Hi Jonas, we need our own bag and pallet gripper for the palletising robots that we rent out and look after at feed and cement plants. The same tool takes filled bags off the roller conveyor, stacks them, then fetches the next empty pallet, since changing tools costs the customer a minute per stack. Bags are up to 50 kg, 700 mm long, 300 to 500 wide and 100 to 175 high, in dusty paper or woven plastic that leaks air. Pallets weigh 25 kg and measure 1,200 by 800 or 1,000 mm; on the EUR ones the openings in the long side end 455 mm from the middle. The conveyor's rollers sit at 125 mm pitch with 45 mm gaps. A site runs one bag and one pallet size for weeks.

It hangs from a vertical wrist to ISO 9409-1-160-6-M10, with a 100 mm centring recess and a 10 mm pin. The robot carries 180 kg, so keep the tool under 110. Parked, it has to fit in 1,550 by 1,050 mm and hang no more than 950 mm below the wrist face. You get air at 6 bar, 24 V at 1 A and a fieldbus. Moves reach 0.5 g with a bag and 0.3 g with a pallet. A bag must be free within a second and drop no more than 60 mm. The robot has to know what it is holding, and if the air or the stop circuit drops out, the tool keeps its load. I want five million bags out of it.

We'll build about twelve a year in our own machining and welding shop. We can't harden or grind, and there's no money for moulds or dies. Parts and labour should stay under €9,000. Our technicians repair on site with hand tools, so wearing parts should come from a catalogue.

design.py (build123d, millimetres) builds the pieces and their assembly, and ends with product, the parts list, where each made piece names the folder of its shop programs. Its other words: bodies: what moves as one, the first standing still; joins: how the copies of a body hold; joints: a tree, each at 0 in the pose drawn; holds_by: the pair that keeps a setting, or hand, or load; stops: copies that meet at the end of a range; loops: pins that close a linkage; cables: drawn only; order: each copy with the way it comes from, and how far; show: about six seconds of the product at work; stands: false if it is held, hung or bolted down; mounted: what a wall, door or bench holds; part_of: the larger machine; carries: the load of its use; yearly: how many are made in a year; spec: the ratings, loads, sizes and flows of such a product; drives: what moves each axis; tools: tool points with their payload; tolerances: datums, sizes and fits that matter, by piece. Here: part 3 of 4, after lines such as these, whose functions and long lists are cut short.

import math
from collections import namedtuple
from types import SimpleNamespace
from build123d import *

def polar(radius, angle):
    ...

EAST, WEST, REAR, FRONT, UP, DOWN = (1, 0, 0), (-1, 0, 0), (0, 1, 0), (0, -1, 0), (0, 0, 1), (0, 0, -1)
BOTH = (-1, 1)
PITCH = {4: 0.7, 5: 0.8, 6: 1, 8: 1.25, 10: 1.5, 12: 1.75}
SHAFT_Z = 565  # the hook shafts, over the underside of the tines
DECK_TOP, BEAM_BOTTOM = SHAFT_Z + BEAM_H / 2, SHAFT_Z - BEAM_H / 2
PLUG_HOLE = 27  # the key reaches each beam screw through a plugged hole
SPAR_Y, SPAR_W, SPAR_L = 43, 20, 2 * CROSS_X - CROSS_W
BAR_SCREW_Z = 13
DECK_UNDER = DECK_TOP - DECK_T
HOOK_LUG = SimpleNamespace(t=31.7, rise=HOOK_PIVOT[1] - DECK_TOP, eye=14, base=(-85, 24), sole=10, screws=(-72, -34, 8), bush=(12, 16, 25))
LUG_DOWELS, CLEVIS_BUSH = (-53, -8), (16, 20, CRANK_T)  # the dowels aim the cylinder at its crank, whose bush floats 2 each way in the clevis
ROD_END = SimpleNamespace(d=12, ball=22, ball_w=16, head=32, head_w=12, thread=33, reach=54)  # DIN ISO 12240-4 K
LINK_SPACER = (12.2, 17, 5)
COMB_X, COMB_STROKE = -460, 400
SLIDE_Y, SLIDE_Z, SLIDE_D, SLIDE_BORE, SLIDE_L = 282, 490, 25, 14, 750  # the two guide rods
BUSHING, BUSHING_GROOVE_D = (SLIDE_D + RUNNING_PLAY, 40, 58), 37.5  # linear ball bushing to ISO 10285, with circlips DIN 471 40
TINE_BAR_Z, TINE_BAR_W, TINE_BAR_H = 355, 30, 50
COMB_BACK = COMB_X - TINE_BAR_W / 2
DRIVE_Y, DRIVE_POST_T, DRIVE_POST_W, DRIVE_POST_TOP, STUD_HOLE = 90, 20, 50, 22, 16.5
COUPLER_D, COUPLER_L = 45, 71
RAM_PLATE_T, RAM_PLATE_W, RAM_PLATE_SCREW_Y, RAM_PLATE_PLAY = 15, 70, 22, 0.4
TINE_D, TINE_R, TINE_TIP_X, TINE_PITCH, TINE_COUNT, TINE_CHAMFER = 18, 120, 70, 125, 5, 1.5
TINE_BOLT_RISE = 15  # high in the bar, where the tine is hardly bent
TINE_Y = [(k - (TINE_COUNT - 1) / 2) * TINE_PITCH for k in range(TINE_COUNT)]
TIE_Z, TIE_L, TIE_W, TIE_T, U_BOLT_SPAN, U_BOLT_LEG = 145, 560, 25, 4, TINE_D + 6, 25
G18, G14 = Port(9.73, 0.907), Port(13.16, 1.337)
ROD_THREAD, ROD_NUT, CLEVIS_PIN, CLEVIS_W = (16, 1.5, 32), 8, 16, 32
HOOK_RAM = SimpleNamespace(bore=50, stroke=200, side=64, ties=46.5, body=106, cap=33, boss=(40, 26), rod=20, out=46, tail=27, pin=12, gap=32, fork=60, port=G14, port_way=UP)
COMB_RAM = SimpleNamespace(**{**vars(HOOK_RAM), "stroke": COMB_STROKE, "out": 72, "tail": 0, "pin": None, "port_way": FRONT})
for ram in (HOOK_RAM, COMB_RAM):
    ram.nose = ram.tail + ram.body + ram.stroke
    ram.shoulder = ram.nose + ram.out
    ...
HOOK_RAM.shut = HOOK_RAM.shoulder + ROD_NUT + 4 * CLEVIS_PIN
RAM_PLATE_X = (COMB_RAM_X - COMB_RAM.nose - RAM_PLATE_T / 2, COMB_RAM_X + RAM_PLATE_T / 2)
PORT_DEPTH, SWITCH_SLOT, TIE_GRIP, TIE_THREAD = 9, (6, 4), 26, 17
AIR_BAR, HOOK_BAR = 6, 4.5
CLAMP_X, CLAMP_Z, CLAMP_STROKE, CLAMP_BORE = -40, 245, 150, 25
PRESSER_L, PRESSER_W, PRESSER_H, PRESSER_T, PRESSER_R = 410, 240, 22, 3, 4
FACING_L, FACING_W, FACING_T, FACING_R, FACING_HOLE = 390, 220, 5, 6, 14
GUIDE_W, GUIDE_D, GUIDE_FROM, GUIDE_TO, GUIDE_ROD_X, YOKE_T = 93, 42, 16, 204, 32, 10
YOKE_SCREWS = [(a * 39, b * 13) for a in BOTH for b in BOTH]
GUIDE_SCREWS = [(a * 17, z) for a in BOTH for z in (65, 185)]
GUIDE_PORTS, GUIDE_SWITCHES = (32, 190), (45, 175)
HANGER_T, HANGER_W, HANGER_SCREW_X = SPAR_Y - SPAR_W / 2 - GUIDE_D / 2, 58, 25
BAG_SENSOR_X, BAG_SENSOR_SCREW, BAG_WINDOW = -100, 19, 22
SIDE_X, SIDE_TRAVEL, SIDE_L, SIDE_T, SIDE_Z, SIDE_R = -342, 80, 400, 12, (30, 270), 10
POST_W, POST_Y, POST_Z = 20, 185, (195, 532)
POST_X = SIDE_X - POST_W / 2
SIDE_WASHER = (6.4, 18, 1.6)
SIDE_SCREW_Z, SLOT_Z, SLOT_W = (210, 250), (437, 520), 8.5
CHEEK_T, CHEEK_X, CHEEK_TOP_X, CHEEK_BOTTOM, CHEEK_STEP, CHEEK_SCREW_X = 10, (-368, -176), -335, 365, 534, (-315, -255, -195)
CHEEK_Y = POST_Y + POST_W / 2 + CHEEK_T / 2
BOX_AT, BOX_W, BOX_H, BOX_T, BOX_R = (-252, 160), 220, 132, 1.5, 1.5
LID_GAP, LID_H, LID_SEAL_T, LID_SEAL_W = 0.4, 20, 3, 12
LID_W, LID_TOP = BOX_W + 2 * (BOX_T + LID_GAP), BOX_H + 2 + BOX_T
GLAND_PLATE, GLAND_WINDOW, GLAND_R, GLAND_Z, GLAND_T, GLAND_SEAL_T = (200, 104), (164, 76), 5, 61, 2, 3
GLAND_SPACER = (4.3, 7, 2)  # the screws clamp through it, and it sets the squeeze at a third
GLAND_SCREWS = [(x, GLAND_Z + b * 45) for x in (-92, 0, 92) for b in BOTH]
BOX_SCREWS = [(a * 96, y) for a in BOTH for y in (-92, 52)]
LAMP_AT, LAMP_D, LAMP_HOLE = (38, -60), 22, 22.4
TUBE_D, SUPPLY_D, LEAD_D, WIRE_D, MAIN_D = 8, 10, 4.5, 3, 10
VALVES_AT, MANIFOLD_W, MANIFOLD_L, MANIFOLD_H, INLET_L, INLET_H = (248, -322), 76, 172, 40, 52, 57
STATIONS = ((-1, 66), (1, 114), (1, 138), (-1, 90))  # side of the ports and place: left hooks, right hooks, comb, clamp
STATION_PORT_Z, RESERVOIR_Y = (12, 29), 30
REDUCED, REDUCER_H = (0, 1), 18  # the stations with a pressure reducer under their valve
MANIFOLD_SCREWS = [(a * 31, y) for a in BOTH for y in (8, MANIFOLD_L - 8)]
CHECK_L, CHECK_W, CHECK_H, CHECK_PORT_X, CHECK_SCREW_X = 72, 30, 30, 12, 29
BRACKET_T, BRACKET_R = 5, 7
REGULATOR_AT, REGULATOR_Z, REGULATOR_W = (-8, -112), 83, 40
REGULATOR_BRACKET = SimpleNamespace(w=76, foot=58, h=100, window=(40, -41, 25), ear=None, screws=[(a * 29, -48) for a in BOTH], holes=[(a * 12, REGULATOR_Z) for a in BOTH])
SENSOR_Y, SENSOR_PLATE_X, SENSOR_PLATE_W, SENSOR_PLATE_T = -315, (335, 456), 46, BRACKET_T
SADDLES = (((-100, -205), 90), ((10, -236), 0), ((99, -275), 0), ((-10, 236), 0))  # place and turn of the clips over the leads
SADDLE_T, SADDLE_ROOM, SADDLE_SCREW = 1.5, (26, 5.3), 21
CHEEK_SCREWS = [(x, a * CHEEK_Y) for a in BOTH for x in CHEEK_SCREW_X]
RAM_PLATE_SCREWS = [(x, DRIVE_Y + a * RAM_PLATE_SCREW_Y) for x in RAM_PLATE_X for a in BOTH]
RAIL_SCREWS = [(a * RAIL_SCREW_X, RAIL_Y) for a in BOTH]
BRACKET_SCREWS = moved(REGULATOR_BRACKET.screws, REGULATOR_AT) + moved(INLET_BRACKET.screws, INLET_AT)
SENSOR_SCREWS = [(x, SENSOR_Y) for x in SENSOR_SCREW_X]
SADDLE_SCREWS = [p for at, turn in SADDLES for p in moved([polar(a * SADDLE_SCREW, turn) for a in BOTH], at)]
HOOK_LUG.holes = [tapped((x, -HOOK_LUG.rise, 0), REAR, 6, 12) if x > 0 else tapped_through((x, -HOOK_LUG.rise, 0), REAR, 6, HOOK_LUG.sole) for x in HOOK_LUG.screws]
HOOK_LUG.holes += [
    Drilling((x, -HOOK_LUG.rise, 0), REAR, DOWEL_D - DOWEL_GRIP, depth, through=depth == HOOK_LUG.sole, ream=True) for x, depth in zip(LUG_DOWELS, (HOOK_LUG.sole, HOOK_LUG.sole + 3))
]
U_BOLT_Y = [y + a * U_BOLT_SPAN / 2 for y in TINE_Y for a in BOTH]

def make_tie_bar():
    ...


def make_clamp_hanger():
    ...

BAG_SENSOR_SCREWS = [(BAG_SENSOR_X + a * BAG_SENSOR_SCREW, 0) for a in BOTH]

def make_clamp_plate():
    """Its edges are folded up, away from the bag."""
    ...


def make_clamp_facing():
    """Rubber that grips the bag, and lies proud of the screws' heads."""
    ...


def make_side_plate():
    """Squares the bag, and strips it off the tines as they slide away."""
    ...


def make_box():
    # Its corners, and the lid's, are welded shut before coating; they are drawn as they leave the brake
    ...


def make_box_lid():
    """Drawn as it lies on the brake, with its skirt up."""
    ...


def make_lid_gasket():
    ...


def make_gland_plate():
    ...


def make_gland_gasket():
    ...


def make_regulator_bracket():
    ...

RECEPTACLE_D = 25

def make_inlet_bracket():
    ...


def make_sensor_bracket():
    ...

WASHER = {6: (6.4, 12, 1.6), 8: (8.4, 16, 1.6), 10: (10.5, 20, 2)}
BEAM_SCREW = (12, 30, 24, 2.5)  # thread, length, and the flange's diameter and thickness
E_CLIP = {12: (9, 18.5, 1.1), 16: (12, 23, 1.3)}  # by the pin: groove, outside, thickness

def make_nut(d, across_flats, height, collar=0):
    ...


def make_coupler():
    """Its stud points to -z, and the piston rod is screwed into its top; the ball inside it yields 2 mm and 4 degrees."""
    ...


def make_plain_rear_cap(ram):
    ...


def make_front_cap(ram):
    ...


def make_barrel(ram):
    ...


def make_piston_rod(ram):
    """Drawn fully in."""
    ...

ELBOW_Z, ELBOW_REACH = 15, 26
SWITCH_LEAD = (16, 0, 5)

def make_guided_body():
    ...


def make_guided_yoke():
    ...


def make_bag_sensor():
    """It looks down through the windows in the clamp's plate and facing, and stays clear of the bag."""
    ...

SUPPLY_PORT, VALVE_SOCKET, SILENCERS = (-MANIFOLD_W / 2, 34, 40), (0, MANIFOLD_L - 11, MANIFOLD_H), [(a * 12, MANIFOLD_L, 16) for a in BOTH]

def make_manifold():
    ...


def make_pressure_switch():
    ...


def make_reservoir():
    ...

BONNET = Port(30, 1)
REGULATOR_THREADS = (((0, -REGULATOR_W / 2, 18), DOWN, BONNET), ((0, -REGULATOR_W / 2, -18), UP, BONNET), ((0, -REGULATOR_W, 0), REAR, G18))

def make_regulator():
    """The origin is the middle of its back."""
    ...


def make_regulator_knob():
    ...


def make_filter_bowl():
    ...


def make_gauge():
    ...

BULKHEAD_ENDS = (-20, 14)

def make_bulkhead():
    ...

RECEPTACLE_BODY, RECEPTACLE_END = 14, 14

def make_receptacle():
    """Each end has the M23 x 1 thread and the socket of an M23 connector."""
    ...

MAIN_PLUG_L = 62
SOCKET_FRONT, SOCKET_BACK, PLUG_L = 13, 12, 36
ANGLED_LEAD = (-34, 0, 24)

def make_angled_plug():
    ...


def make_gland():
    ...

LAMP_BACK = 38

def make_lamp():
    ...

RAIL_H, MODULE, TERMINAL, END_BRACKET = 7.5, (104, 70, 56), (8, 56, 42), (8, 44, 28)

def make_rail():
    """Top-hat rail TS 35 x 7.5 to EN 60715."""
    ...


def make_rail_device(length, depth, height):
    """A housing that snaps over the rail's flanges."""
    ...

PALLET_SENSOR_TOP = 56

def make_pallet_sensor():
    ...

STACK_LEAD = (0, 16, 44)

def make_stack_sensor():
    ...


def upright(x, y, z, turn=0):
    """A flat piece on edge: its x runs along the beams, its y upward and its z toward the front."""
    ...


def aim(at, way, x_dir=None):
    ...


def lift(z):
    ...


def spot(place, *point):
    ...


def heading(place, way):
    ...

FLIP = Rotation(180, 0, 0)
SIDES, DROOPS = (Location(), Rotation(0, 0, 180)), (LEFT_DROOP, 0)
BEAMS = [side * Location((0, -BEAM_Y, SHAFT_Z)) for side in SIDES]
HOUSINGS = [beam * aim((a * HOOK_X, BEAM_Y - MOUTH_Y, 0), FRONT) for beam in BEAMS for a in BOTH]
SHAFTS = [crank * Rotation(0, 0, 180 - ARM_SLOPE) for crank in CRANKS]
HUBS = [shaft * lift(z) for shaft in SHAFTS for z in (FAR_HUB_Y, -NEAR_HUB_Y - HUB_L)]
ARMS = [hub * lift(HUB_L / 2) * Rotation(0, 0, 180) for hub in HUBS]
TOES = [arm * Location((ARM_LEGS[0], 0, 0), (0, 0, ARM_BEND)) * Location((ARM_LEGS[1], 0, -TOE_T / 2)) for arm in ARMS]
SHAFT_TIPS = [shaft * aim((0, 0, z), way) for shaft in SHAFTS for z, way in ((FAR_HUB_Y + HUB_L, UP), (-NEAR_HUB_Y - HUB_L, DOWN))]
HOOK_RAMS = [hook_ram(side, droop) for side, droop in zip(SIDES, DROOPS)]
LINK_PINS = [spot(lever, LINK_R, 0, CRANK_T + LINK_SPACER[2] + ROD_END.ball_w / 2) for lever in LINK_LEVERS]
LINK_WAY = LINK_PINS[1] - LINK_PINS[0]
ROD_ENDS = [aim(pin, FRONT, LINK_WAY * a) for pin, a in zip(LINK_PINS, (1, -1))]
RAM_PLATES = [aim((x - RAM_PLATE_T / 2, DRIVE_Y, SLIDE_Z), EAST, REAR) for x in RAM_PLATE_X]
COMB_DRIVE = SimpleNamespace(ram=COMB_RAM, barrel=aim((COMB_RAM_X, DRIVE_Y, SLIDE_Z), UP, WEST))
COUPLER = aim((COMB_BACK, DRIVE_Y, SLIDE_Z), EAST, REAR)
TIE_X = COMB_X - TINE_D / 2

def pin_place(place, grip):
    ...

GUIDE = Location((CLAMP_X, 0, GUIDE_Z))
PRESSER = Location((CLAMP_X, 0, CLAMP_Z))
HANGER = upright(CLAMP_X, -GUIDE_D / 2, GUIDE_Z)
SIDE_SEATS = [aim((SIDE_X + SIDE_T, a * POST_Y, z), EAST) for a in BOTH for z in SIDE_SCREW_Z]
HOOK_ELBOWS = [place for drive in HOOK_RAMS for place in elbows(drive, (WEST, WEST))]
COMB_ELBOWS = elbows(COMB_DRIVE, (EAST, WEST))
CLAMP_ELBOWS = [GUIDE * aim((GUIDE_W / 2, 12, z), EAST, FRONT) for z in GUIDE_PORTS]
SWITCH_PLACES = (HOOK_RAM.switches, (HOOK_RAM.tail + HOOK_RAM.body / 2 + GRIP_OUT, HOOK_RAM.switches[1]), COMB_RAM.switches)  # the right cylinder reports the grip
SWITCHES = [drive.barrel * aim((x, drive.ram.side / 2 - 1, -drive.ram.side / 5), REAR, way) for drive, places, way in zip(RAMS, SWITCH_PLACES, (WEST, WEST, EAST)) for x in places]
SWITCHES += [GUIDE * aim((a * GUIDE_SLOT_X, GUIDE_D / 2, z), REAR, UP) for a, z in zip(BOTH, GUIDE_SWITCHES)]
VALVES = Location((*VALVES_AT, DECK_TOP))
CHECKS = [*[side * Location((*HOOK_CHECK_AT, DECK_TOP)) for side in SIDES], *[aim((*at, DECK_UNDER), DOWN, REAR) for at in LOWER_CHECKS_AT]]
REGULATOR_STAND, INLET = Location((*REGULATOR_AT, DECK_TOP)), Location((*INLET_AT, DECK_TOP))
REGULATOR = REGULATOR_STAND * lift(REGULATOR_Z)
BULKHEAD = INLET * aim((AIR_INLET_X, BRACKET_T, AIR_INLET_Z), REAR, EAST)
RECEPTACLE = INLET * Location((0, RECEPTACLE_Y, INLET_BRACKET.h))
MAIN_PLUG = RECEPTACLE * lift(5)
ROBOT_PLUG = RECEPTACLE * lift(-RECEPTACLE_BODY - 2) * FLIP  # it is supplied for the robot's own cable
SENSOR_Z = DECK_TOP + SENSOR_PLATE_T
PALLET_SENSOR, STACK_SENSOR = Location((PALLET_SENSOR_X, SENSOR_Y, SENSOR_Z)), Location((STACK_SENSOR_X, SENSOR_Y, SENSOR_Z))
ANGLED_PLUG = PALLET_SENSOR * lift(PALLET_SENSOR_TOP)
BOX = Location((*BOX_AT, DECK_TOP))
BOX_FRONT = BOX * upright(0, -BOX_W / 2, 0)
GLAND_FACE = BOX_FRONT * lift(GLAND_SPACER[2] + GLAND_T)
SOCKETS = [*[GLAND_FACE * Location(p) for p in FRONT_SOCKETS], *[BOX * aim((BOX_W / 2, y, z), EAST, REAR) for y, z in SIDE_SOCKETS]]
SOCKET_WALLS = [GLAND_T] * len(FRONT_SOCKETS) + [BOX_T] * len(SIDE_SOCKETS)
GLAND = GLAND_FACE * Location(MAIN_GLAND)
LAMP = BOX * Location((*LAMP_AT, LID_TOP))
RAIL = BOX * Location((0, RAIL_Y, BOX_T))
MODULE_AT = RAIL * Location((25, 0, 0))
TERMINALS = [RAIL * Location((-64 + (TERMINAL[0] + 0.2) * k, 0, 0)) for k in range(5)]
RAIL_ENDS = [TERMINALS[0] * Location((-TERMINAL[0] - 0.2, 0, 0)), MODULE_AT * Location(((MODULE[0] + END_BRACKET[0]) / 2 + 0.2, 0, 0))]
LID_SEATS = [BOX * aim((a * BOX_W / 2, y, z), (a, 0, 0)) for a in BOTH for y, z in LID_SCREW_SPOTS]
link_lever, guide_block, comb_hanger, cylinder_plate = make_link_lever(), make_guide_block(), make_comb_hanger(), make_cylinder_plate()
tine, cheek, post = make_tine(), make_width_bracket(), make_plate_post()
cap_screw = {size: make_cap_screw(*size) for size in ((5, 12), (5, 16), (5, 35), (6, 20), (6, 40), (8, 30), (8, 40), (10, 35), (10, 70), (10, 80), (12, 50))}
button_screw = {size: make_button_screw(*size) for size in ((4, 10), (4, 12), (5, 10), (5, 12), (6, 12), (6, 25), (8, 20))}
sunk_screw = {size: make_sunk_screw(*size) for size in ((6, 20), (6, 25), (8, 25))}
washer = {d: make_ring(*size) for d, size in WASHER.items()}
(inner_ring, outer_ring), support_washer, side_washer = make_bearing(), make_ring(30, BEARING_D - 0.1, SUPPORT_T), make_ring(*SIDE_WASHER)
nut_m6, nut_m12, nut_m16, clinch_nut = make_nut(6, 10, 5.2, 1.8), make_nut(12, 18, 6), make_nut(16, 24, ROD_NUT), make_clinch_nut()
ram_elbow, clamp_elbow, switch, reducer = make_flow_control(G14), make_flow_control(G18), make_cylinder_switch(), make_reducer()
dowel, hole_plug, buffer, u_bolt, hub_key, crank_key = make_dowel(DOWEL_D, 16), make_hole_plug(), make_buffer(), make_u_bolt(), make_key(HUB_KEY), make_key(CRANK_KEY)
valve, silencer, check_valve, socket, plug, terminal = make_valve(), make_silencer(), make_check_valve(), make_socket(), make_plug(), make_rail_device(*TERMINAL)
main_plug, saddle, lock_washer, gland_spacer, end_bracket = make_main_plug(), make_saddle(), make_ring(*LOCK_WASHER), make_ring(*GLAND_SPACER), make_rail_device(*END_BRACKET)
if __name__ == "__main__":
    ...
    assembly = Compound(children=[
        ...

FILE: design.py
        *[upright(COMB_X, y, TINE_BAR_Z) * tine for y in TINE_Y],  # Tine
        *[aim((COMB_BACK, y, TINE_BAR_Z + TINE_BOLT_RISE), WEST) * cap_screw[6, 40] for y in TINE_Y],  # Tine screw
        *[aim((COMB_X + TINE_BAR_W / 2, y, TINE_BAR_Z + TINE_BOLT_RISE), EAST) * nut_m6 for y in TINE_Y],  # Tine nut
        aim((TIE_X, 0, TIE_Z), WEST, REAR) * make_tie_bar(),  # Tie bar-1
        *[Location((COMB_X, y, TIE_Z)) * u_bolt for y in TINE_Y],  # U-bolt
        *[aim((TIE_X - TIE_T, y, TIE_Z), WEST) * nut_m6 for y in U_BOLT_Y],  # U-bolt nut
        *[place * cylinder_plate for place in RAM_PLATES],  # Cylinder plate
        *[Location((*p, DECK_TOP)) * sunk_screw[6, 25] for p in RAM_PLATE_SCREWS],  # Cylinder plate screw
        COMB_DRIVE.barrel * make_plain_rear_cap(COMB_RAM),  # Comb cylinder rear cap-1
        COMB_DRIVE.barrel * make_barrel(COMB_RAM),  # Comb cylinder barrel-1
        COMB_DRIVE.barrel * make_front_cap(COMB_RAM),  # Comb cylinder front cap-1
        COMB_DRIVE.barrel * make_piston_rod(COMB_RAM),  # Comb piston rod-1
        *[aim((x + a * RAM_PLATE_T / 2, DRIVE_Y + y, SLIDE_Z + z), (a, 0, 0)) * cap_screw[8, 30] for a, x in zip(BOTH, RAM_PLATE_X) for y, z in COMB_RAM.corners],  # Comb cylinder screw
        COMB_DRIVE.barrel * aim((COMB_RAM.shoulder, 0, 0), EAST) * nut_m16,  # Comb rod nut-1
        COUPLER * make_coupler(),  # Rod coupler-1
        COUPLER * lift(-DRIVE_POST_T) * FLIP * nut_m16,  # Coupler nut-1
        *[place * ram_elbow for place in COMB_ELBOWS],  # Comb flow control
        *[drive.barrel * aim((x, y, z), way) * lift(TIE_GRIP) * cap_screw[6, 40] for drive in HOOK_RAMS for x, way in HOOK_RAM.ends for y, z in HOOK_RAM.corners],  # Cylinder tie screw
        HANGER * make_clamp_hanger(),  # Clamp hanger-1
        *[aim((a * HANGER_SCREW_X, -SPAR_Y - SPAR_W / 2, SHAFT_Z + b * BAR_SCREW_Z), FRONT) * cap_screw[8, 30] for a in BOTH for b in BOTH],  # Hanger screw
        GUIDE * make_guided_body(),  # Clamp cylinder-1
        GUIDE * make_guided_yoke(),  # Clamp yoke-1
        *[HANGER * Location((*p, HANGER_T)) * cap_screw[6, 20] for p in GUIDE_SCREWS],  # Clamp cylinder screw
        *[place * clamp_elbow for place in CLAMP_ELBOWS],  # Clamp flow control
        PRESSER * make_clamp_plate(),  # Clamp plate-1
        PRESSER * lift(-FACING_T) * make_clamp_facing(),  # Clamp facing-1
        *[PRESSER * aim((*p, 0), DOWN) * button_screw[6, 12] for p in YOKE_SCREWS],  # Clamp plate screw, thread lock
        PRESSER * Location((BAG_SENSOR_X, 0, PRESSER_T)) * make_bag_sensor(),  # Bag sensor-1
        *[PRESSER * aim((*p, 0), DOWN) * button_screw[4, 12] for p in BAG_SENSOR_SCREWS],  # Bag sensor screw
        *[place * switch for place in SWITCHES],  # Cylinder switch
        *[upright(0, a * CHEEK_Y + CHEEK_T / 2, DECK_UNDER) * cheek for a in BOTH],  # Width bracket
        *[Location((*p, DECK_TOP)) * sunk_screw[6, 20] for p in CHEEK_SCREWS],  # Width bracket screw
        *[Location((POST_X, a * POST_Y, POST_Z[0])) * post for a in BOTH],  # Plate post
        aim((SIDE_X, 0, SIDE_Z[0]), EAST, REAR) * make_side_plate(),  # Side plate-1
        *[place * side_washer for place in SIDE_SEATS],  # Side plate washer
        *[place * lift(SIDE_WASHER[2]) * button_screw[6, 25] for place in SIDE_SEATS],  # Side plate screw
        *[aim((POST_X, a * (CHEEK_Y + CHEEK_T / 2), z), (0, a, 0)) * washer[8] for a in BOTH for z in SLOT_Z],  # Width washer
        *[aim((POST_X, a * (CHEEK_Y + CHEEK_T / 2 + WASHER[8][2]), z), (0, a, 0)) * cap_screw[8, 30] for a in BOTH for z in SLOT_Z],  # Width screw
        VALVES * make_manifold(),  # Valve manifold-1
        *[VALVES * Location((0, STATIONS[k][1], MANIFOLD_H)) * reducer for k in REDUCED],  # Pressure reducer
        *[VALVES * Location((0, y, MANIFOLD_H + REDUCER_H * (k in REDUCED))) * valve for k, (_, y) in enumerate(STATIONS)],  # Solenoid valve
        VALVES * aim((MANIFOLD_W / 2, SUPPLY_PORT[1], SUPPLY_PORT[2]), EAST, REAR) * make_pressure_switch(),  # Pressure switch-1
        *[VALVES * aim(at, REAR) * silencer for at in SILENCERS],  # Silencer
        VALVES * Location((0, RESERVOIR_Y, INLET_H)) * make_reservoir(),  # Air reservoir-1
        *[VALVES * Location((*p, 7)) * cap_screw[5, 16] for p in MANIFOLD_SCREWS],  # Manifold screw
        *[place * check_valve for place in CHECKS],  # Check valve
        *[place * Location((a * CHECK_SCREW_X, 0, CHECK_H - 3)) * cap_screw[5, 35] for place in CHECKS for a in BOTH],  # Check valve screw
        REGULATOR_STAND * make_regulator_bracket(),  # Regulator bracket-1
        REGULATOR * make_regulator(),  # Regulator-1
        REGULATOR * Location((0, -REGULATOR_W / 2, 18)) * make_regulator_knob(),  # Regulator knob-1
        REGULATOR * Location((0, -REGULATOR_W / 2, -18)) * make_filter_bowl(),  # Filter bowl-1
        REGULATOR * aim((0, -REGULATOR_W, 0), FRONT) * make_gauge(),  # Gauge-1
        *[REGULATOR_STAND * aim((x, BRACKET_T, z), REAR) * button_screw[5, 12] for x, z in REGULATOR_BRACKET.holes],  # Regulator screw
        INLET * make_inlet_bracket(),  # Inlet bracket-1
        *[Location((*p, DECK_TOP + BRACKET_T)) * cap_screw[5, 12] for p in BRACKET_SCREWS],  # Bracket screw
        BULKHEAD * make_bulkhead(),  # Air inlet-1
        BULKHEAD * lift(-BRACKET_T) * FLIP * nut_m16,  # Air inlet nut-1
        RECEPTACLE * make_receptacle(),  # Robot receptacle-1
        RECEPTACLE * lift(-BRACKET_T) * FLIP * make_nut(RECEPTACLE_D, 30, 5),  # Receptacle nut-1
        MAIN_PLUG * main_plug,  # Main plug-1
        ROBOT_PLUG * main_plug,  # Robot plug-1
        Location((0, SENSOR_Y, DECK_TOP)) * make_sensor_bracket(),  # Sensor bracket-1
        *[Location((*p, SENSOR_Z)) * cap_screw[5, 12] for p in SENSOR_SCREWS],  # Sensor bracket screw
        PALLET_SENSOR * make_pallet_sensor(),  # Pallet sensor-1
        PALLET_SENSOR * lift(-SENSOR_PLATE_T) * FLIP * make_nut(30, 36, 5),  # Pallet sensor nut-1
        ANGLED_PLUG * make_angled_plug(),  # Angled plug-1
        STACK_SENSOR * make_stack_sensor(),  # Stack sensor-1
        STACK_SENSOR * aim((0, 0, -SENSOR_PLATE_T), DOWN, REAR) * make_nut(18, 22, 4),  # Stack sensor nut-1
        *[Location((*at, DECK_TOP), (0, 0, turn)) * saddle for at, turn in SADDLES],  # Cable saddle
        *[Location((*p, DECK_TOP + SADDLE_T)) * button_screw[5, 10] for p in SADDLE_SCREWS],  # Saddle screw
        BOX * make_box(),  # Box-1
        *[BOX * Location((*p, BOX_T)) * button_screw[5, 10] for p in BOX_SCREWS],  # Box screw
        *[BOX_FRONT * aim((*p, -BOX_T), DOWN) * clinch_nut for p in GLAND_SCREWS],  # Clinch nut
        *[place * lift(-BOX_T) * FLIP * clinch_nut for place in LID_SEATS],  # Clinch nut
        BOX_FRONT * lift((GLAND_SPACER[2] - GLAND_SEAL_T) / 2) * make_gland_gasket(),  # Gland gasket-1
        *[BOX_FRONT * Location(p) * gland_spacer for p in GLAND_SCREWS],  # Gland spacer
        BOX_FRONT * lift(GLAND_SPACER[2]) * make_gland_plate(),  # Gland plate-1
        *[GLAND_FACE * Location(p) * button_screw[4, 10] for p in GLAND_SCREWS],  # Gland plate screw
        *[place * socket for place in SOCKETS],  # Socket
        *[place * lift(-wall) * FLIP * nut_m12 for place, wall in zip(SOCKETS, SOCKET_WALLS)],  # Socket nut
        *[place * lift(SOCKET_FRONT) * plug for place in SOCKETS],  # Plug
        VALVES * Location(VALVE_SOCKET) * lift(SOCKET_FRONT) * plug,  # Plug-13
        GLAND * make_gland(),  # Cable gland-1
        GLAND * lift(-GLAND_T) * FLIP * make_nut(16, 20, 5),  # Gland nut-1
        RAIL * make_rail(),  # DIN rail-1
        *[BOX * Location((*p, BOX_T + 1)) * button_screw[5, 10] for p in RAIL_SCREWS],  # Rail screw
        MODULE_AT * make_rail_device(*MODULE),  # IO module-1
        *[place * terminal for place in TERMINALS[:2]],  # Fuse terminal
        *[place * terminal for place in TERMINALS[2:]],  # Terminal
        *[place * end_bracket for place in RAIL_ENDS],  # Rail end bracket
        BOX * lift(LID_TOP) * FLIP * make_box_lid(),  # Box lid-1
        BOX * lift(LID_TOP - BOX_T - LID_SEAL_T) * make_lid_gasket(),  # Lid gasket-1
        *[place * lift(LID_GAP + BOX_T) * button_screw[4, 10] for place in LID_SEATS],  # Lid screw
        LAMP * make_lamp(),  # Signal lamp-1
        LAMP * lift(-BOX_T) * FLIP * make_nut(LAMP_D, 27, 5),  # Lamp nut-1
    ])


# Tubes and leads


def on_deck(x, y, height):
    return Vector(x, y, DECK_TOP + height)


def out_of(place, at, way, length):
    """A mouth, and a point straight before it."""
    return spot(place, *at), spot(place, *(Vector(at) + Vector(way) * length))


def run(d, finish, *stops, bend=4):
    """A line along corner points, with bends of so many diameters where they have room; a body's name holds for the points after it."""
    body, corners = "frame", []
    for stop in stops:
        if isinstance(stop, str):
            body = stop
        else:
            corners.append((body, stop if isinstance(stop, Vector) else on_deck(*stop)))
    legs = [b - a for (_, a), (_, b) in zip(corners, corners[1:])]
    ways = [leg.normalized() for leg in legs]
    halves = [0, *(math.tan(math.radians(a.get_angle(b)) / 2) for a, b in zip(ways, ways[1:])), 0]
    room = [leg.length / max(a + b, 1e-6) for leg, a, b in zip(legs, halves, halves[1:])]
    through = [(*corners[0], ways[0])]
    for k, (body, at) in enumerate(corners[1:-1], 1):
        reach = halves[k] * min(bend * d / min(1, max(halves[k], 0.25)), room[k - 1], room[k])
        through += [(body, at - ways[k - 1] * reach, ways[k - 1]), (body, at + ways[k] * reach, ways[k])]
    through.append((*corners[-1], ways[-1]))
    kept = [a for a, b in zip(through, through[1:]) if (b[1] - a[1]).length > 1] + through[-1:]
    return {"d": d, "finish": finish, "through": [[body, [round(v, 2) for v in at], [round(v, 4) for v in way]] for body, at, way in kept]}


def tube(*stops):
    return run(TUBE_D, "black plastic", *stops)


def lead(*stops, finish="#c9ccc4 plastic"):
    return run(LEAD_D, finish, *stops)


def wire(*stops, finish="#27408b plastic"):
    return run(WIRE_D, finish, *stops)


def valve_port(station, level, length):
    side, y = STATIONS[station]
    return out_of(VALVES, (side * (MANIFOLD_W / 2 + 6), y, STATION_PORT_Z[level]), (side, 0, 0), length)


def check_inlet(k, a, length):
    return out_of(CHECKS[k], (a * CHECK_PORT_X, CHECK_W / 2 + 6, CHECK_H / 2), REAR, length)[::-1]


def check_outlet(k, a, length):
    return out_of(CHECKS[k], (a * CHECK_PORT_X, 0, CHECK_H + 6), UP, length)


def elbow_mouth(place, length):
    return out_of(place, (ELBOW_REACH, 0, ELBOW_Z), EAST, length)[::-1]

def switch_lead(k, length):
    return out_of(SWITCHES[k], SWITCH_LEAD, EAST, length)


def plug_tail(k, length):
    return out_of(SOCKETS[k], (0, 0, SOCKET_FRONT + PLUG_L), UP, length)[::-1]


def socket_back(k, length):
    return out_of(SOCKETS[k], (0, 0, -SOCKET_BACK), DOWN, length)


def turned_round(k, *points):
    """Points on the deck beside the left hooks' cylinder, or their twins beside the right one."""
    return [spot(SIDES[k], *on_deck(*p)) for p in points]


def hook_tubes(k, barrel):
    return [
        tube(*check_outlet(k, -1, 59), barrel, *elbow_mouth(HOOK_ELBOWS[2 * k], 36)),
        tube(*check_outlet(k, 1, 85), *turned_round(k, (-70, -298, 117)), barrel, *elbow_mouth(HOOK_ELBOWS[2 * k + 1], 110)),
    ]


def hook_switch_leads(k, barrel):
    """From each switch along the barrel, and round the pivot on to the deck."""
    near, far = SWITCH_PLACES[k]
    return (
        (barrel, *switch_lead(2 * k, near - 60), "frame", *turned_round(k, (-30, -308, 3), (0, -308, 3))),
        (barrel, *switch_lead(2 * k + 1, far - near - 70), spot(HOOK_RAMS[k].barrel, near + 25, 48, -16), "frame", *turned_round(k, (-45, -316, 3), (6, -316, 3))),
    )


MODULE_TOP, MODULE_STEP, TERMINAL_TOP = RAIL_H + MODULE[2], RAIL_H + 0.6 * MODULE[2], RAIL_H + TERMINAL[2]
TERMINAL_STEP = RAIL_H + 0.6 * TERMINAL[2]
CORES = ("#7a4a2a plastic", "black plastic", "#27408b plastic", "white plastic", "#2f8f4f plastic")  # 24 V, 24 V for the valves, 0 V and the fieldbus pair
MODULE_INPUTS = [((x, -MODULE[1] / (4 if z > MODULE_STEP else 2), z), FRONT) for z in (20, 34, 54) for x in (-42, -6, 30)]
MODULE_INPUTS += [((44, -MODULE[1] / 4, 50), FRONT), ((14, -6, MODULE_TOP), UP), ((28, 8, MODULE_TOP), UP)]
LEFT_LEADS, RIGHT_LEADS = hook_switch_leads(0, "left barrel"), hook_switch_leads(1, "right barrel")

# Air, 6 bar, from the robot: inlet > filter regulator > valve terminal, whose four 5/3 valves serve left hooks, right hooks, comb and clamp.
#   The two hook valves are switched together, and their reducers are locked at 4.5 bar; the clamp has none, so that it always holds the bag with its full force.
#   The valves exhaust at centre. Every cylinder is fed through a dual check valve, which then traps its air: on a stop or a loss of air
#   the hooks and the comb stay where they are, and the clamp keeps its force on the bag. Every cylinder port has a flow control.
# Two rails of 24 V DC, 0.5 A together, from the robot's controller: receptacle > main cable > a 2 A fuse each > I/O module; the fieldbus shares the cable.
#   The first feeds module, sensors and the lamp of 20 mA, which shows that its fuse holds.
#   The second feeds eight valve coils of 42 mA through plugs 10 and 13; the cell's stop circuit cuts it, and the valves centre.
#   The terminal's pressure switch reports through the same plugs, and forbids a lift under 5 bar.
#   Inputs, 10 to 40 mA each: hooks open and stowed on plugs 2 and 3, gripping and stowed on 11 and 12, comb on 1 and 4, clamp on 5 and 8,
#   bag sensor on 7, pallet sensor on 6, stack sensor on 9.
CABLES = [
    run(SUPPLY_D, "#dfe6f0 plastic", *out_of(BULKHEAD, (0, 0, BULKHEAD_ENDS[0]), DOWN, 41), spot(REGULATOR, -REGULATOR_W / 2 - 6, -REGULATOR_W / 2, 0)),
    run(SUPPLY_D, "#9db4dc plastic", *out_of(REGULATOR, (REGULATOR_W / 2 + 6, -REGULATOR_W / 2, 0), EAST, 70), *out_of(VALVES, Vector(SUPPLY_PORT) - (6, 0, 0), WEST, 80)[::-1]),
    tube(*valve_port(0, 0, 60), *check_inlet(0, 1, 30)),
    tube(*valve_port(0, 1, 40), (110, -240, 15), *check_inlet(0, -1, 44)),
    tube(*valve_port(1, 0, 53), (345, 85, 6), (180, 210, 15), *check_inlet(1, 1, 74)),
    tube(*valve_port(1, 1, 65), (357, 92, 15), (186, 224, 15), *check_inlet(1, -1, 60)),
    *hook_tubes(0, "left barrel"), *hook_tubes(1, "right barrel"),
    tube(*valve_port(2, 0, 30), (306, -112, 10), (290, -80, -80), (215, 163, -80), *check_inlet(2, -1, 190)),
    tube(*valve_port(2, 1, 34), (322, -98, 29), (312, -74, -92), (232, 187, -80), *check_inlet(2, 1, 190)),
    tube(*check_outlet(2, 1, DECK_UNDER - CHECK_H - 6 - SLIDE_Z), *elbow_mouth(COMB_ELBOWS[0], 90)),
    tube(*check_outlet(2, -1, DECK_UNDER - CHECK_H - 6 - SLIDE_Z), *elbow_mouth(COMB_ELBOWS[1], 80)),
    tube(*valve_port(3, 0, 34), (138, -186, -14), *check_inlet(3, -1, 40)),
    tube(*valve_port(3, 1, 27), (160, -160, -10), *check_inlet(3, 1, 45)),
    tube(*check_outlet(3, -1, 274), *elbow_mouth(CLAMP_ELBOWS[0], 60)),
    tube(*check_outlet(3, 1, 116), *elbow_mouth(CLAMP_ELBOWS[1], 50)),
    run(MAIN_D, "#dfe3ea plastic", *out_of(MAIN_PLUG, (0, 0, MAIN_PLUG_L), UP, 16), (-104, -84, 365), (-200, -80, 358), (-285, -55, 190), *out_of(GLAND, (0, 0, 27), UP, 50)[::-1], spot(GLAND, 0, 0, -8), bend=8),
    lead(*LEFT_LEADS[0], (0, -214, 3), (-164, -214, 3), (-164, -130, 3), *plug_tail(1, 30)),
    lead(*LEFT_LEADS[1], (6, -208, 3), (-158, -208, 3), (-158, -115, 3), *plug_tail(2, 28)),
    lead(*RIGHT_LEADS[0], (0, 170, 3), *plug_tail(10, 50)),
    lead(*RIGHT_LEADS[1], (-6, 190, 3), *plug_tail(11, 40)),
    lead(*switch_lead(5, 30), (-296, -20, -123), (-278, -76, -120), *plug_tail(0, 74), finish="black plastic"),
    lead(*switch_lead(4, 250), (-175, 10, -150), (-262, -90, -90), *plug_tail(3, 84), finish="black plastic"),
    lead(*switch_lead(6, 170), (-140, 20, -92), (-215, -80, -80), *plug_tail(4, 78), finish="black plastic"),
    lead(*switch_lead(7, 60), (-135, 10, -78), (-200, -94, -70), *plug_tail(7, 90)),
    lead(
        "clamp", *out_of(PRESSER, (BAG_SENSOR_X - 25, 0, PRESSER_T + 6), WEST, 45), "frame", (-205, -70, -285), (-100, -110, -270), (-100, -130, -130), (-290, -112, -70), *plug_tail(6, 100),
    ),
    lead(*out_of(ANGLED_PLUG, ANGLED_LEAD, WEST, 26), (305, -334, 3), (96, -334, 3), (96, -202, 3), (-152, -202, 3), (-152, -110, 3), *plug_tail(5, 28)),
    lead(*out_of(STACK_SENSOR, STACK_LEAD, REAR, 28), (335, -275, 12), (292, -328, 3), (102, -328, 3), (102, -196, 3), (-146, -196, 3), (-146, -105, 3), *plug_tail(8, 28)),
    run(6, "#8d949b plastic", *out_of(VALVES, Vector(VALVE_SOCKET) + (0, 0, SOCKET_FRONT + PLUG_L), UP, 40), (215, -70, 60), (130, 70, 15), *plug_tail(9, 130)),
    *[wire(*socket_back(k, 24), *out_of(MODULE_AT, at, way, 22)[::-1]) for k, (at, way) in enumerate(MODULE_INPUTS)],
    *[
        wire(*out_of(LAMP, (x, 0, -LAMP_BACK), DOWN, 22), *out_of(place, (0, -TERMINAL[1] / 2 + 6, TERMINAL_STEP), UP, 48)[::-1], finish=colour)
        for place, x, colour in zip(TERMINALS[::2], (-4, 4), CORES[::2])
    ],
    *[
        wire(*out_of(GLAND, (x, z, -8), DOWN, 30), *out_of(place, (0, -TERMINAL[1] / 2, 22), FRONT, 30)[::-1], finish=colour)
        for place, (x, z), colour in zip(TERMINALS, [polar(3.2, angle) for angle in (180, 252, 108, 324, 36)], CORES)
    ],
    *[
        wire(*out_of(place, (0, 12 - 6 * k, TERMINAL_TOP), UP, 34), *out_of(MODULE_AT, (-34, 12 - 6 * k, MODULE_TOP), UP, 20)[::-1], finish=colour)
        for k, (place, colour) in enumerate(zip(TERMINALS, CORES))
    ],
]

# Pieces, bodies and the order of assembly


def n(piece, *numbers):
    return [f"{piece}-{k}" for k in numbers]


def every(piece, count):
    return n(piece, *range(1, count + 1))


def made(name, material, finish=None):
    return {name: {"folder": name.lower().replace(" ", "_"), "material": material, "finish": finish or material}}


def bought(name, what, finish=None, material=None, grams=None, threads=(), **more):
    given = {"bought": what, "finish": finish, "material": material, "grams": grams, "threads": list(threads), **more}
    return {name: {key: value for key, value in given.items() if value}}


def thread(male, d, pitch, start, way, length):
    return {"male": male, "d": d, "pitch": pitch, "from": list(start), "to": list(Vector(start) + Vector(way) * length)}


def ram_pieces(name, ram, grams):
    what = f"pneumatic cylinder ISO 15552, {ram.bore} mm bore x {ram.stroke} stroke, {AIR_BAR} bar, cushioned, magnetic piston, {'rear clevis MP2, ' * bool(ram.pin)}rod {ram.out} out"
    ports = [thread(False, *ram.port, Vector(x, 0, 0) + Vector(ram.port_way) * ram.side / 2, -Vector(ram.port_way), PORT_DEPTH + 1) for x in ram.ports]
    ties = [thread(False, 6, 1, (x, y, z), -Vector(way), 20) for x, way in ram.ends for y, z in ram.corners if ram.pin]
    mounts = [[thread(False, 8, PITCH[8], Vector(x, y, z) + Vector(way) * ram.cap, -Vector(way), TIE_THREAD) for y, z in ram.corners if not ram.pin] for x, way in ram.ends]
    d, pitch, length = ROD_THREAD
    return {
        **bought(f"{name} cylinder rear cap", what, "black paint", ALU, grams[0], [ports[0], *mounts[0]]),
        **bought(f"{name} cylinder barrel", what, ALU, ALU, grams[1], ties),
        **bought(f"{name} cylinder front cap", what, "black paint", ALU, grams[2], [ports[1], *mounts[1]]),
        **bought(f"{name} piston rod", what, "chrome", INOX, grams[3], [thread(True, d, pitch, (ram.shoulder, 0, 0), EAST, length)]),
        **bought(f"{name} rod nut", f"ISO4035 M{d}x{pitch}"),
    }


def rod_fittings():
    d, pitch, length = ROD_THREAD
    return {
        **bought("Hook rod clevis", f"clevis DIN 71752 G {d} x {2 * d}, M{d} x {pitch}", "zinc steel", STEEL, 290, [thread(False, d, pitch, (-4 * d, 0, 0), EAST, 2 * d)]),
        **bought("Hook pivot pin", f"grooved clevis pin {HOOK_RAM.pin} x {HOOK_RAM.fork}, hardened", "zinc steel", "steel C45"),
        **bought("Hook clevis pin", f"grooved clevis pin {d} x {2 * d}, hardened", "zinc steel", "steel C45"),
        **bought("Hook pivot clip", f"DIN6799 {E_CLIP[HOOK_RAM.pin][0]}"), **bought("Hook clevis clip", f"DIN6799 {E_CLIP[d][0]}"),
        **bought("Rod coupler", f"self-aligning rod coupler M{d} x {pitch}", "zinc steel", "steel C45", 650, [
            thread(True, d, pitch, (0, 0, 0), DOWN, length), thread(False, d, pitch, (0, 0, COUPLER_L), DOWN, length),
        ]),
    }


def flow_control(name, size, port, grams):
    return bought(name, f"one-way flow control elbow {size}, push-in {TUBE_D}", "chrome", BRASS, grams, [thread(True, *port, (0, 0, 0), DOWN, PORT_DEPTH - 1)])


def bush(name, size):
    return bought(name, "sintered bronze bush ISO 2795, {} x {} x {}".format(*size), "phosphor bronze", "sintered bronze")


def main_plug_piece(name):
    return bought(name, "M23 cable plug, 12 poles, keyed, 24 V 8 A", "chrome", "zinc", 90, [thread(False, 23, 1, (0, 0, 0), UP, 12)])


def lock_nut(name, d, pitch, height):
    return bought(name, f"lock nut M{d} x {pitch}", "chrome", BRASS, threads=[thread(False, d, pitch, (0, 0, 0), UP, height)])


STEEL, INOX, ALU, ALU_SHEET, BRASS = "mild steel S235", "stainless steel 304", "aluminium 6061-T6", "aluminium 5052-H32", "brass C360"
WHITE, PALE = "#e9edec paint", "#c9d3de paint"
GUIDED = f"guided pneumatic cylinder, {CLAMP_BORE} mm bore x {CLAMP_STROKE} stroke, {AIR_BAR} bar, slide bearings, magnetic piston"
TERMINAL_UNIT = "valve terminal, four 5/3 solenoid valves 24 V 1 W, 700 l/min, with two pressure reducer plates and a plug-in pressure switch"
SERVICE_UNIT = "filter regulator G1/4, 0.5 to 8 bar"
ROD_END_UNIT = f"male rod end DIN ISO 12240-4 K, M{ROD_END.d}, maintenance-free ball joint"
STANDARD = {
    "ISO4762 M5x12": ("Bracket screw", "Sensor bracket screw"), "ISO4762 M5x16": ("Manifold screw",), "ISO4762 M5x35": ("Check valve screw",),
    "ISO4762 M6x20": ("Hook lug screw", "Clamp cylinder screw"), "ISO4762 M6x40": ("Tine screw", "Cylinder tie screw", "Rod clamp screw"),
    "ISO4762 M8x30": ("Hanger screw", "Width screw", "Guide block screw", "Comb cylinder screw"), "ISO4762 M8x40": ("Spar screw", "Drive post screw"),
    "ISO4762 M10x70": ("Comb hanger screw",), "ISO4762 M10x80": ("Column screw",), "ISO4762 M12x50": ("Link screw",),
    "ISO10642 M6x20": ("Width bracket screw",), "ISO10642 M6x25": ("Cylinder plate screw",), "ISO10642 M8x25": ("Deck screw",),
    "ISO7380 M4x10": ("Gland plate screw", "Lid screw"), "ISO7380 M4x12": ("Bag sensor screw",),
    "ISO7380 M5x10": ("Saddle screw", "Box screw", "Rail screw"), "ISO7380 M5x12": ("Regulator screw",),
    "ISO7380 M6x12": ("Clamp plate screw, thread lock",), "ISO7380 M6x25": ("Side plate screw",), "ISO7380 M8x20": ("End screw, thread lock",), "ISO4026 M6x10": ("Set screw",),
    "ISO7089 M6": ("Buffer shim",), "ISO7089 M8": ("Width washer",), "ISO7089 M10": ("Column washer",),
    "ISO7040 M6": ("Tine nut", "U-bolt nut"), "ISO7040 M12": ("Link screw nut",),
    "ISO4035 M12": ("Link nut",), "ISO4035 M12x1": ("Socket nut",), "ISO4035 M16x1.5": ("Air inlet nut", "Coupler nut"),
    "ISO2338 6x16": ("Beam dowel", "Hook lug dowel"), "ISO2338 8x20": ("Foot pin",), "ISO2338 10x24": ("Wrist pin",), "CLINCH M4": ("Clinch nut",),
    "BEARING 6004": ("Hook bearing outer", "Hook bearing inner"), "GLAND M16": ("Cable gland",),
}
MADE = {
    (STEEL, WHITE): ("Beam", "Beam cap", "Bearing pad", "Stop plate"),
    (ALU, WHITE): ("Deck", "Cross bar", "Spar", "Width bracket"),
    (ALU, ALU): (
        "Column foot", "Column tube", "Wrist flange", "Bearing housing", "Hook lug", "Clamp hanger", "Plate post",
        "Guide block", "Comb hanger", "Drive post", "Cylinder plate", "Tine bar",
    ),
    ("stainless steel 431", INOX): ("Hook shaft",),
    (INOX, INOX): (
        "Long spacer", "Short spacer", "End washer", "Hook hub", "Hook arm", "Hook toe", "Crank", "Crank hub",
        "Link lever", "Link tube", "Tine", "Tie bar",
    ),
    (ALU_SHEET, ALU_SHEET): ("Clamp plate", "Regulator bracket", "Inlet bracket", "Sensor bracket"),
    (ALU_SHEET, PALE): ("Box", "Box lid", "Gland plate"),
    ("PC", "clear"): ("Side plate",),
    ("foam", "black rubber"): ("Lid gasket", "Gland gasket"),
    ("rubber NBR", "black rubber"): ("Clamp facing",),
}
PIECES = {
    **{key: value for stock, names in MADE.items() for name in names for key, value in made(name, *stock).items()},
    **{name: {"bought": what} for what, names in STANDARD.items() for name in names},
    **bought("Wrist screw", "ISO4762 M10x35", hosted=True),
    **ram_pieces("Hook", HOOK_RAM, (520, 600, 330, 850)),
    **ram_pieces("Comb", COMB_RAM, (300, 1100, 330, 1410)),
    **rod_fittings(),
    **bought("Beam screw", "flanged socket screw M{} x {}, 10.9, ribbed under its flange".format(*BEAM_SCREW), "blackened steel", "bolt steel 23MnB4", threads=[
        thread(True, BEAM_SCREW[0], PITCH[BEAM_SCREW[0]], (0, 0, 0), DOWN, BEAM_SCREW[1]),
    ]),
    **bought("Rod end", ROD_END_UNIT, "zinc steel", "steel C45", 70, [thread(True, ROD_END.d, PITCH[ROD_END.d], (ROD_END.reach, 0, 0), WEST, ROD_END.thread)]),
    **bought("Rod end ball", ROD_END_UNIT, "chrome", "bearing steel 100Cr6", 25),
    **bought("Link spacer", "rod end spacer {} x {} x {}".format(*LINK_SPACER), "zinc steel", "steel C45"),
    **bought("Guide rod", f"hollow linear shaft {SLIDE_D} h6 x {SLIDE_BORE} x {SLIDE_L}, induction hardened, ground and hard-chromed", "chrome", "hardened shaft steel"),
    **bought("Ball bushing", f"self-aligning linear ball bearing ISO 10285, {SLIDE_D} x {BUSHING[1]} x {BUSHING[2]}, sealed, C 3950 N", "chrome", "bearing steel 100Cr6", 130),
    **bought("Clamp cylinder", GUIDED, ALU, ALU, 1500, [
        *[thread(False, 6, 1, (x, -GUIDE_D / 2, z), REAR, 11) for x, z in GUIDE_SCREWS],
        *[thread(False, *G18, (GUIDE_W / 2, 12, z), WEST, PORT_DEPTH + 1) for z in GUIDE_PORTS],
    ]),
    **bought("Clamp yoke", GUIDED, "chrome", "steel C45", 1150, [thread(False, 6, 1, (*p, 0), UP, YOKE_T) for p in YOKE_SCREWS]),
    **flow_control("Hook flow control", "G1/4", G14, 40),
    **flow_control("Comb flow control", "G1/4", G14, 40),
    **flow_control("Clamp flow control", "G1/8", G18, 25),
    **bush("Crank bush", CLEVIS_BUSH), **bush("Hook lug bush", HOOK_LUG.bush),
    **bought("Hub key", "parallel key DIN 6885 A 6 x 6 x 25", "steel C45", "steel C45"),
    **bought("Crank key", "parallel key DIN 6885 A 8 x 7 x 32", "steel C45", "steel C45"),
    **bought("Bushing circlip", "circlip DIN 471, 40 x 1.75", "blackened steel", "spring steel", flexible=True),
    **bought("Bearing circlip", "circlip DIN 472, 42 x 1.75", "blackened steel", "spring steel", flexible=True),
    **bought("Support washer", "support washer DIN 988, 30 x 42 x 2.5", "blackened steel", "spring steel"),
    **bought("Side plate washer", "large washer ISO 7093, 6.4 x 18", INOX, INOX),
    **bought("Wrist lock washer", "wedge lock washer pair M10, wide, 10.7 x 21", "zinc steel", "steel C45"),
    **bought("Gland spacer", "spacer 4.3 x 7 x 2", "chrome", BRASS),
    **bought("Cable saddle", "saddle clip 26 x 5 with rolled edges", INOX, INOX),
    **bought("Rail end bracket", "snap-on end bracket for TS 35", "#9aa0a6 plastic", "PA6 V0", 7),
    **bought("Hole plug", f"snap-in hole plug {PLUG_HOLE}", "black plastic", "LDPE"),
    **bought("Buffer", "rubber buffer 20 x 20 with an M6 stud", "black rubber", "rubber NR", 14, [thread(True, 6, 1, (0, 0, 0), DOWN, 8)]),
    **bought("U-bolt", f"U-bolt M6 for {TINE_D} mm bar", INOX, INOX, threads=[thread(True, 6, 1, (-U_BOLT_LEG, a * U_BOLT_SPAN / 2, 0), EAST, 17) for a in BOTH]),
    **bought("Cylinder switch", "magnetic cylinder switch 24 V PNP, position sensor with slot clamp", "black plastic", "PA6", 12),
    **bought("Bag sensor", "photoelectric sensor 24 V PNP, flat, with background suppression, 2 to 30 mm", "#2f6fc0 plastic", "PBT-GF30", 35, [thread(False, 4, 0.7, (a * BAG_SENSOR_SCREW, 0, 0), UP, 12) for a in BOTH]),
    **bought("Pallet sensor", "ultrasonic sensor M30, 24 V PNP, 200 to 1300 mm", "#2b8be0 plastic", "PBT-GF30", 110, [
        thread(True, 30, 1.5, (0, 0, 0), DOWN, 26), thread(True, 12, 1, (0, 0, PALLET_SENSOR_TOP + 10), DOWN, 12),
    ]),
    **bought("Stack sensor", "photoelectric sensor 24 V PNP with M18 nose", "black plastic", "ABS", 45, [thread(True, 18, 1, (0, 0, 0), DOWN, 18)]),
    **lock_nut("Pallet sensor nut", 30, 1.5, 5), **lock_nut("Stack sensor nut", 18, 1, 4), **lock_nut("Gland nut", 16, 1.5, 5), **lock_nut("Lamp nut", LAMP_D, 1.5, 5),
    **lock_nut("Receptacle nut", RECEPTACLE_D, 1.5, 5),
    **bought("Valve manifold", TERMINAL_UNIT, ALU, ALU, 850, [
        *[thread(False, *G14, at, FRONT, 11) for at in SILENCERS],
        thread(False, *G14, (0, RESERVOIR_Y, INLET_H), DOWN, 11), thread(False, 12, 1, Vector(VALVE_SOCKET) + (0, 0, SOCKET_FRONT), DOWN, 8),
    ]),
    **bought("Solenoid valve", TERMINAL_UNIT, "#30383e plastic", "PA6-GF30", 120),
    **bought("Pressure reducer", TERMINAL_UNIT, "black paint", ALU, 110),
    **bought("Pressure switch", TERMINAL_UNIT, "#30383e plastic", "PA6-GF30", 25),
    **bought("Silencer", "sintered silencer G1/4", "phosphor bronze", "sintered bronze", 18, [thread(True, *G14, (0, 0, 0), DOWN, 8)]),
    **bought("Air reservoir", "pilot air reservoir 0.1 l, 16 bar, G1/4", INOX, INOX, 220, [thread(True, *G14, (0, 0, 0), DOWN, 8)]),
    **bought("Check valve", f"dual pilot-operated check valve with manual bleed, push-in {TUBE_D}", "black paint", ALU, 160),
    **bought("Regulator", SERVICE_UNIT, WHITE, ALU, 130, [
        *[thread(False, 5, 0.8, (x, 0, 0), FRONT, 10) for x, _ in REGULATOR_BRACKET.holes], *[thread(False, *size, at, way, 8) for at, way, size in REGULATOR_THREADS],
    ]),
    **bought("Regulator knob", SERVICE_UNIT, "black plastic", "acetal (POM)", 30, [thread(True, *BONNET, (0, 0, 0), DOWN, 6)]),
    **bought("Filter bowl", SERVICE_UNIT, "#b9cfcb plastic", "PC", 25, [thread(True, *BONNET, (0, 0, 0), UP, 6)]),
    **bought("Gauge", "pressure gauge 27 mm, G1/8, 10 bar", "black plastic", "ABS", 20, [thread(True, *G18, (0, 0, 0), DOWN, 6)]),
    **bought("Air inlet", f"bulkhead push-in union {SUPPLY_D}, M16 x 1.5", "chrome", BRASS, 35, [thread(True, 16, 1.5, (0, 0, 0), DOWN, -BULKHEAD_ENDS[0])]),
    **bought("Robot receptacle", "M23 feed-through connector, 12 poles, keyed, 24 V 8 A", "chrome", "zinc", 70, [
        thread(True, RECEPTACLE_D, 1.5, (0, 0, 0), DOWN, RECEPTACLE_BODY), *[thread(True, 23, 1, (0, 0, z), DOWN, RECEPTACLE_END) for z in (3 + RECEPTACLE_END, -RECEPTACLE_BODY)],
    ]),
    **main_plug_piece("Main plug"), **main_plug_piece("Robot plug"),
    **bought("Socket", "M12 panel socket, A-coded, 24 V 2 A", "chrome", BRASS, 14, [thread(True, 12, 1, (0, 0, 0), DOWN, SOCKET_BACK), thread(False, 12, 1, (0, 0, SOCKET_FRONT), DOWN, 8)]),
    **bought("Plug", "M12 moulded plug, A-coded, 24 V 2 A", "#d6dd8e plastic", "TPU", 12, [thread(True, 12, 1, (0, 0, 0), DOWN, 7)]),
    **bought("Angled plug", "M12 angled moulded plug, A-coded, 24 V 2 A", "#e3dc3c plastic", "TPU", 14, [thread(False, 12, 1, (0, 0, 0), UP, 10)]),
    **bought("Signal lamp", "LED signal lamp 22 mm, 24 V 0.5 W", "#e0482a plastic", "PC", 20, [thread(True, LAMP_D, 1.5, (0, 0, 0), DOWN, 12)]),
    **bought("DIN rail", "top-hat rail TS 35 x 7.5", "zinc steel", "galvanised steel DX51D"),
    **bought("IO module", "fieldbus I/O module 24 V 2 W, 16 inputs, 16 outputs of 0.5 A with freewheel diodes", "#8d949b plastic", "PC-ABS V0", 190),
    **bought("Fuse terminal", "fuse terminal with a 2 A fuse", "black plastic", "PA6 V0", 18),
    **bought("Terminal", "terminal block 2.5 mm2", "#9aa0a6 plastic", "PA6 V0", 14),
}


def ram_unit(name, k):
    return [f"{name} {part}-{k}" for part in ("cylinder rear cap", "cylinder barrel", "cylinder front cap", "piston rod")]


def hook_body(k):
    once = ("Hook shaft", "Long spacer", "Short spacer", "Crank", "Crank bush", "Link lever", "Rod end ball", "Link screw", "Link spacer", "Link screw nut")
    twice = ("Hook bearing inner", "Hub key", "Hook hub", "Hook arm", "Hook toe", "End washer", "End screw, thread lock")
    hubs = [name for piece in ("Crank key", "Crank hub", "Set screw") for name in n(piece, k, k + 2)]
    return [f"{piece}-{k}" for piece in once] + hubs + [name for piece in twice for name in n(piece, 2 * k - 1, 2 * k)]


def tie_screws(k):
    return n("Cylinder tie screw", *range(8 * k - 7, 8 * k + 1))


def barrel_body(k):
    pair = (2 * k - 1, 2 * k)
    return [*ram_unit("Hook", k)[:3], f"Hook pivot pin-{k}", f"Hook pivot clip-{k}", *n("Hook flow control", *pair), *n("Cylinder switch", *pair), *tie_screws(k)]


def rod_body(k):
    return [f"Hook {part}-{k}" for part in ("piston rod", "rod nut", "rod clevis", "clevis pin", "clevis clip")]


BODIES = {
    "frame": ["Deck-1"],
    "left hooks": hook_body(1), "left barrel": barrel_body(1), "left rod": rod_body(1),
    "right hooks": hook_body(2), "right barrel": barrel_body(2), "right rod": rod_body(2),
    "link": ["Link tube-1", *every("Rod end", 2), *every("Link nut", 2)],
    "comb": [
        "Tine bar-1", "Tie bar-1", *every("Guide rod", 2), *every("Comb hanger", 2), *every("Rod clamp screw", 4), *every("Comb hanger screw", 4),
        "Drive post-1", *every("Drive post screw", 4), "Rod coupler-1", "Coupler nut-1", "Comb rod nut-1", "Comb piston rod-1",
        *[name for piece in ("Tine", "Tine screw", "Tine nut", "U-bolt") for name in every(piece, TINE_COUNT)], *every("U-bolt nut", 2 * TINE_COUNT),
    ],
    "clamp": ["Clamp yoke-1", "Clamp plate-1", "Clamp facing-1", "Bag sensor-1", *every("Clamp plate screw, thread lock", 4), *every("Bag sensor screw", 2)],
    "side plate": ["Side plate-1", *every("Plate post", 2), *every("Side plate washer", 4), *every("Side plate screw", 4), *every("Width washer", 4), *every("Width screw", 4)],
}


def joined(how, first, second):
    """Joins two lists of copies in turn; a shorter list serves the longer one in equal shares."""
    return [[a, second[k * len(second) // len(first)], how] for k, a in enumerate(first)]


JOINS = [
    # MIG fillet welds on the beams, TIG on aluminium and stainless steel; all screws without a lock nut or lock washer get thread lock, except in plastics
    *joined("weld", every("Beam cap", 4), every("Beam", 2)), *joined("weld", every("Bearing pad", 4), every("Beam", 2)), *joined("weld", every("Stop plate", 2), every("Beam", 2)),
    *joined("weld", ["Column foot-1", "Wrist flange-1"], ["Column tube-1"]),
    *joined("weld", every("Hook arm", 4), every("Hook hub", 4)), *joined("weld", every("Hook toe", 4), every("Hook arm", 4)),
    *joined("weld", [*every("Crank", 2), *every("Link lever", 2)], every("Crank hub", 4)),
    ["Wrist pin-1", "Wrist flange-1", "press"], ["Foot pin-1", "Column foot-1", "press"], *joined("press", every("Beam dowel", 4), n("Cross bar", 1, 2, 2, 1)),
    *joined("press", every("Hook lug dowel", 4), every("Hook lug", 2)),
    *joined("glue", every("Bearing housing", 4), every("Beam", 2)), *joined("snap", every("Hole plug", 4), every("Beam", 2)),
    *joined("snap", every("Bushing circlip", 8), every("Ball bushing", 4)), *joined("snap", every("Bearing circlip", 4), every("Bearing housing", 4)),
    *joined("press", every("Hook bearing inner", 4), every("Hook shaft", 2)),
    *joined("press", every("Hub key", 4), every("Hook shaft", 2)), *joined("press", every("Crank key", 4), n("Hook shaft", 1, 2, 1, 2)),
    # Bushes and clinch nuts are drawn at their nominal sizes, and their own oversize makes the press
    *joined("press", every("Crank bush", 2), every("Crank", 2)), *joined("press", every("Hook lug bush", 2), every("Hook lug", 2)),
    *joined("clamp", every("Comb hanger", 2), every("Guide rod", 2)), ["Clamp facing-1", "Clamp plate-1", "glue"],
    *joined("clamp", every("Cylinder switch", 8), [*every("Hook cylinder barrel", 2), "Comb cylinder barrel-1", "Clamp cylinder-1"]),
    *joined("press", every("Clinch nut", 10), ["Box-1"]), ["Lid gasket-1", "Box lid-1", "glue"], ["Gland gasket-1", "Gland plate-1", "glue"],
    *joined("snap", ["IO module-1", *every("Fuse terminal", 2), *every("Terminal", 3), *every("Rail end bracket", 2)], ["DIN rail-1"]),
]


def put(copies, way=UP, travel=40):
    return {"put": [copies] if isinstance(copies, str) else copies, "from": list(way), "travel": travel}


def fed(copies, *moves):
    return {"put": [copies] if isinstance(copies, str) else copies, "path": [list(move) for move in moves]}


def group(name, first, *steps):
    return {"group": name, "steps": [{"put": [first] if isinstance(first, str) else first}, *steps]}


def back(way):
    return tuple(-v for v in way)


def cartridge_steps(k):
    """A housing gets its bearing on the bench; the odd ones locate their shafts."""
    out, bearing = heading(HOUSINGS[k - 1], UP), k if k % 2 else 6 - k
    return group(
        f"cartridge {k}", f"Bearing housing-{k}", put([f"Hook bearing outer-{bearing}", f"Hook bearing inner-{bearing}"], out),
        *[put(f"Support washer-{(k + 1) // 2}", out)] * (k % 2), put(f"Bearing circlip-{k}", out),
    )


def beam_steps(k, *more):
    pair, side = (2 * k - 1, 2 * k), SIDES[k - 1]
    return group(
        f"beam {k}", f"Beam-{k}",
        put(f"Beam cap-{pair[0]}", heading(side, WEST)), put(f"Beam cap-{pair[1]}", heading(side, EAST)), put([*n("Bearing pad", *pair), f"Stop plate-{k}"], DOWN), *more,
    )


def beam_fastening(k):
    out, pair = heading(BEAMS[k - 1], FRONT), (2 * k - 1, 2 * k)
    return [put(f"@beam {k}", out, 120), put(n("Beam screw", *pair), out, 90), put(n("Hole plug", *pair), out, 20)]


def shaft_steps(k):
    """The crank's set screw is tightened once its cylinder is pinned to it."""
    shaft = SHAFTS[k - 1]
    return [
        group(f"link lever {k}", f"Crank hub-{k + 2}", put(f"Link lever-{k}", FRONT)),
        group(f"crank {k}", f"Crank hub-{k}", put(f"Crank-{k}", heading(shaft, DOWN)), put(f"Crank bush-{k}", heading(shaft, UP))),
        group(
            f"shaft {k}", f"Hook shaft-{k}", put(f"Crank key-{k + 2}", heading(shaft, EAST)), put(f"@link lever {k}", FRONT, 290),
            put(f"Crank key-{k}", heading(shaft, EAST)), put(f"@crank {k}", heading(shaft, UP), 200), put(n("Set screw", k, k + 2), heading(shaft, WEST)),
        ),
    ]


def link_steps():
    """The link slides in from the left, tilted so that its far end passes the right cross bar."""
    way, tilt = tuple(round(v, 4) for v in LINK_WAY.normalized()), 0.5
    slide = heading(Rotation(0, tilt, 0), Vector(way) * -730)
    return [
        *[group(f"rod end {k}", [f"Rod end-{k}", f"Rod end ball-{k}"], put(f"Link nut-{k}", heading(place, EAST))) for k, place in enumerate(ROD_ENDS, 1)],
        group("link", "Link tube-1", put("@rod end 1", back(way)), put("@rod end 2", way)),
        {**fed("@link", slide, (0, 0, 80)), "turn": {"at": list(LINK_PINS[0]), "axis": list(REAR), "angle": tilt}},
        put(every("Link spacer", 2)), put(every("Link screw", 2), REAR, 60), put(every("Link screw nut", 2), FRONT, 25),
    ]


def hook_steps(k):
    """The arms are numbered by their shafts: the one at the crank's end, then the one at the floating end."""
    shaft, fixed = (k + 1) // 2, k % 2
    out = heading(SHAFT_TIPS[k - 1], UP)
    return [
        put(f"{'Long' if fixed else 'Short'} spacer-{shaft}", out, 80),
        put(f"Hub key-{k}", heading(HUBS[k - 1], EAST), 10),
        group(f"hook {k}", f"Hook hub-{k}", put(f"Hook arm-{k}", heading(ARMS[k - 1], EAST)), put(f"Hook toe-{k}", heading(TOES[k - 1], EAST))),
        put(f"@hook {k}", out, 60), put(f"End washer-{k}", out), put(f"End screw, thread lock-{k}", out),
    ]


def ram_fittings(name, k, drive, switch):
    return [
        put(f"{name} rod nut-{k}", heading(drive.barrel, EAST)), put(n(f"{name} flow control", 2 * k - 1, 2 * k), heading(drive.barrel, drive.ram.port_way)),
        put(n("Cylinder switch", switch, switch + 1), heading(drive.barrel, REAR)),
    ]


def hook_ram_steps(k, pins_from):
    drive, ties = HOOK_RAMS[k - 1], tie_screws(k)
    along = heading(drive.barrel, EAST)
    return [
        group(
            f"Hook cylinder {k}", ram_unit("Hook", k), put(ties[:4], back(along), 70), put(ties[4:], along, 50),
            *ram_fittings("Hook", k, drive, 2 * k - 1), put(f"Hook rod clevis-{k}", along),
        ),
        put(f"@Hook cylinder {k}", UP, 120),
        put([f"Hook pivot pin-{k}", f"Hook clevis pin-{k}"], pins_from, 85), put([f"Hook pivot clip-{k}", f"Hook clevis clip-{k}"], heading(pin_place(drive.barrel, 0), WEST), 22),
    ]
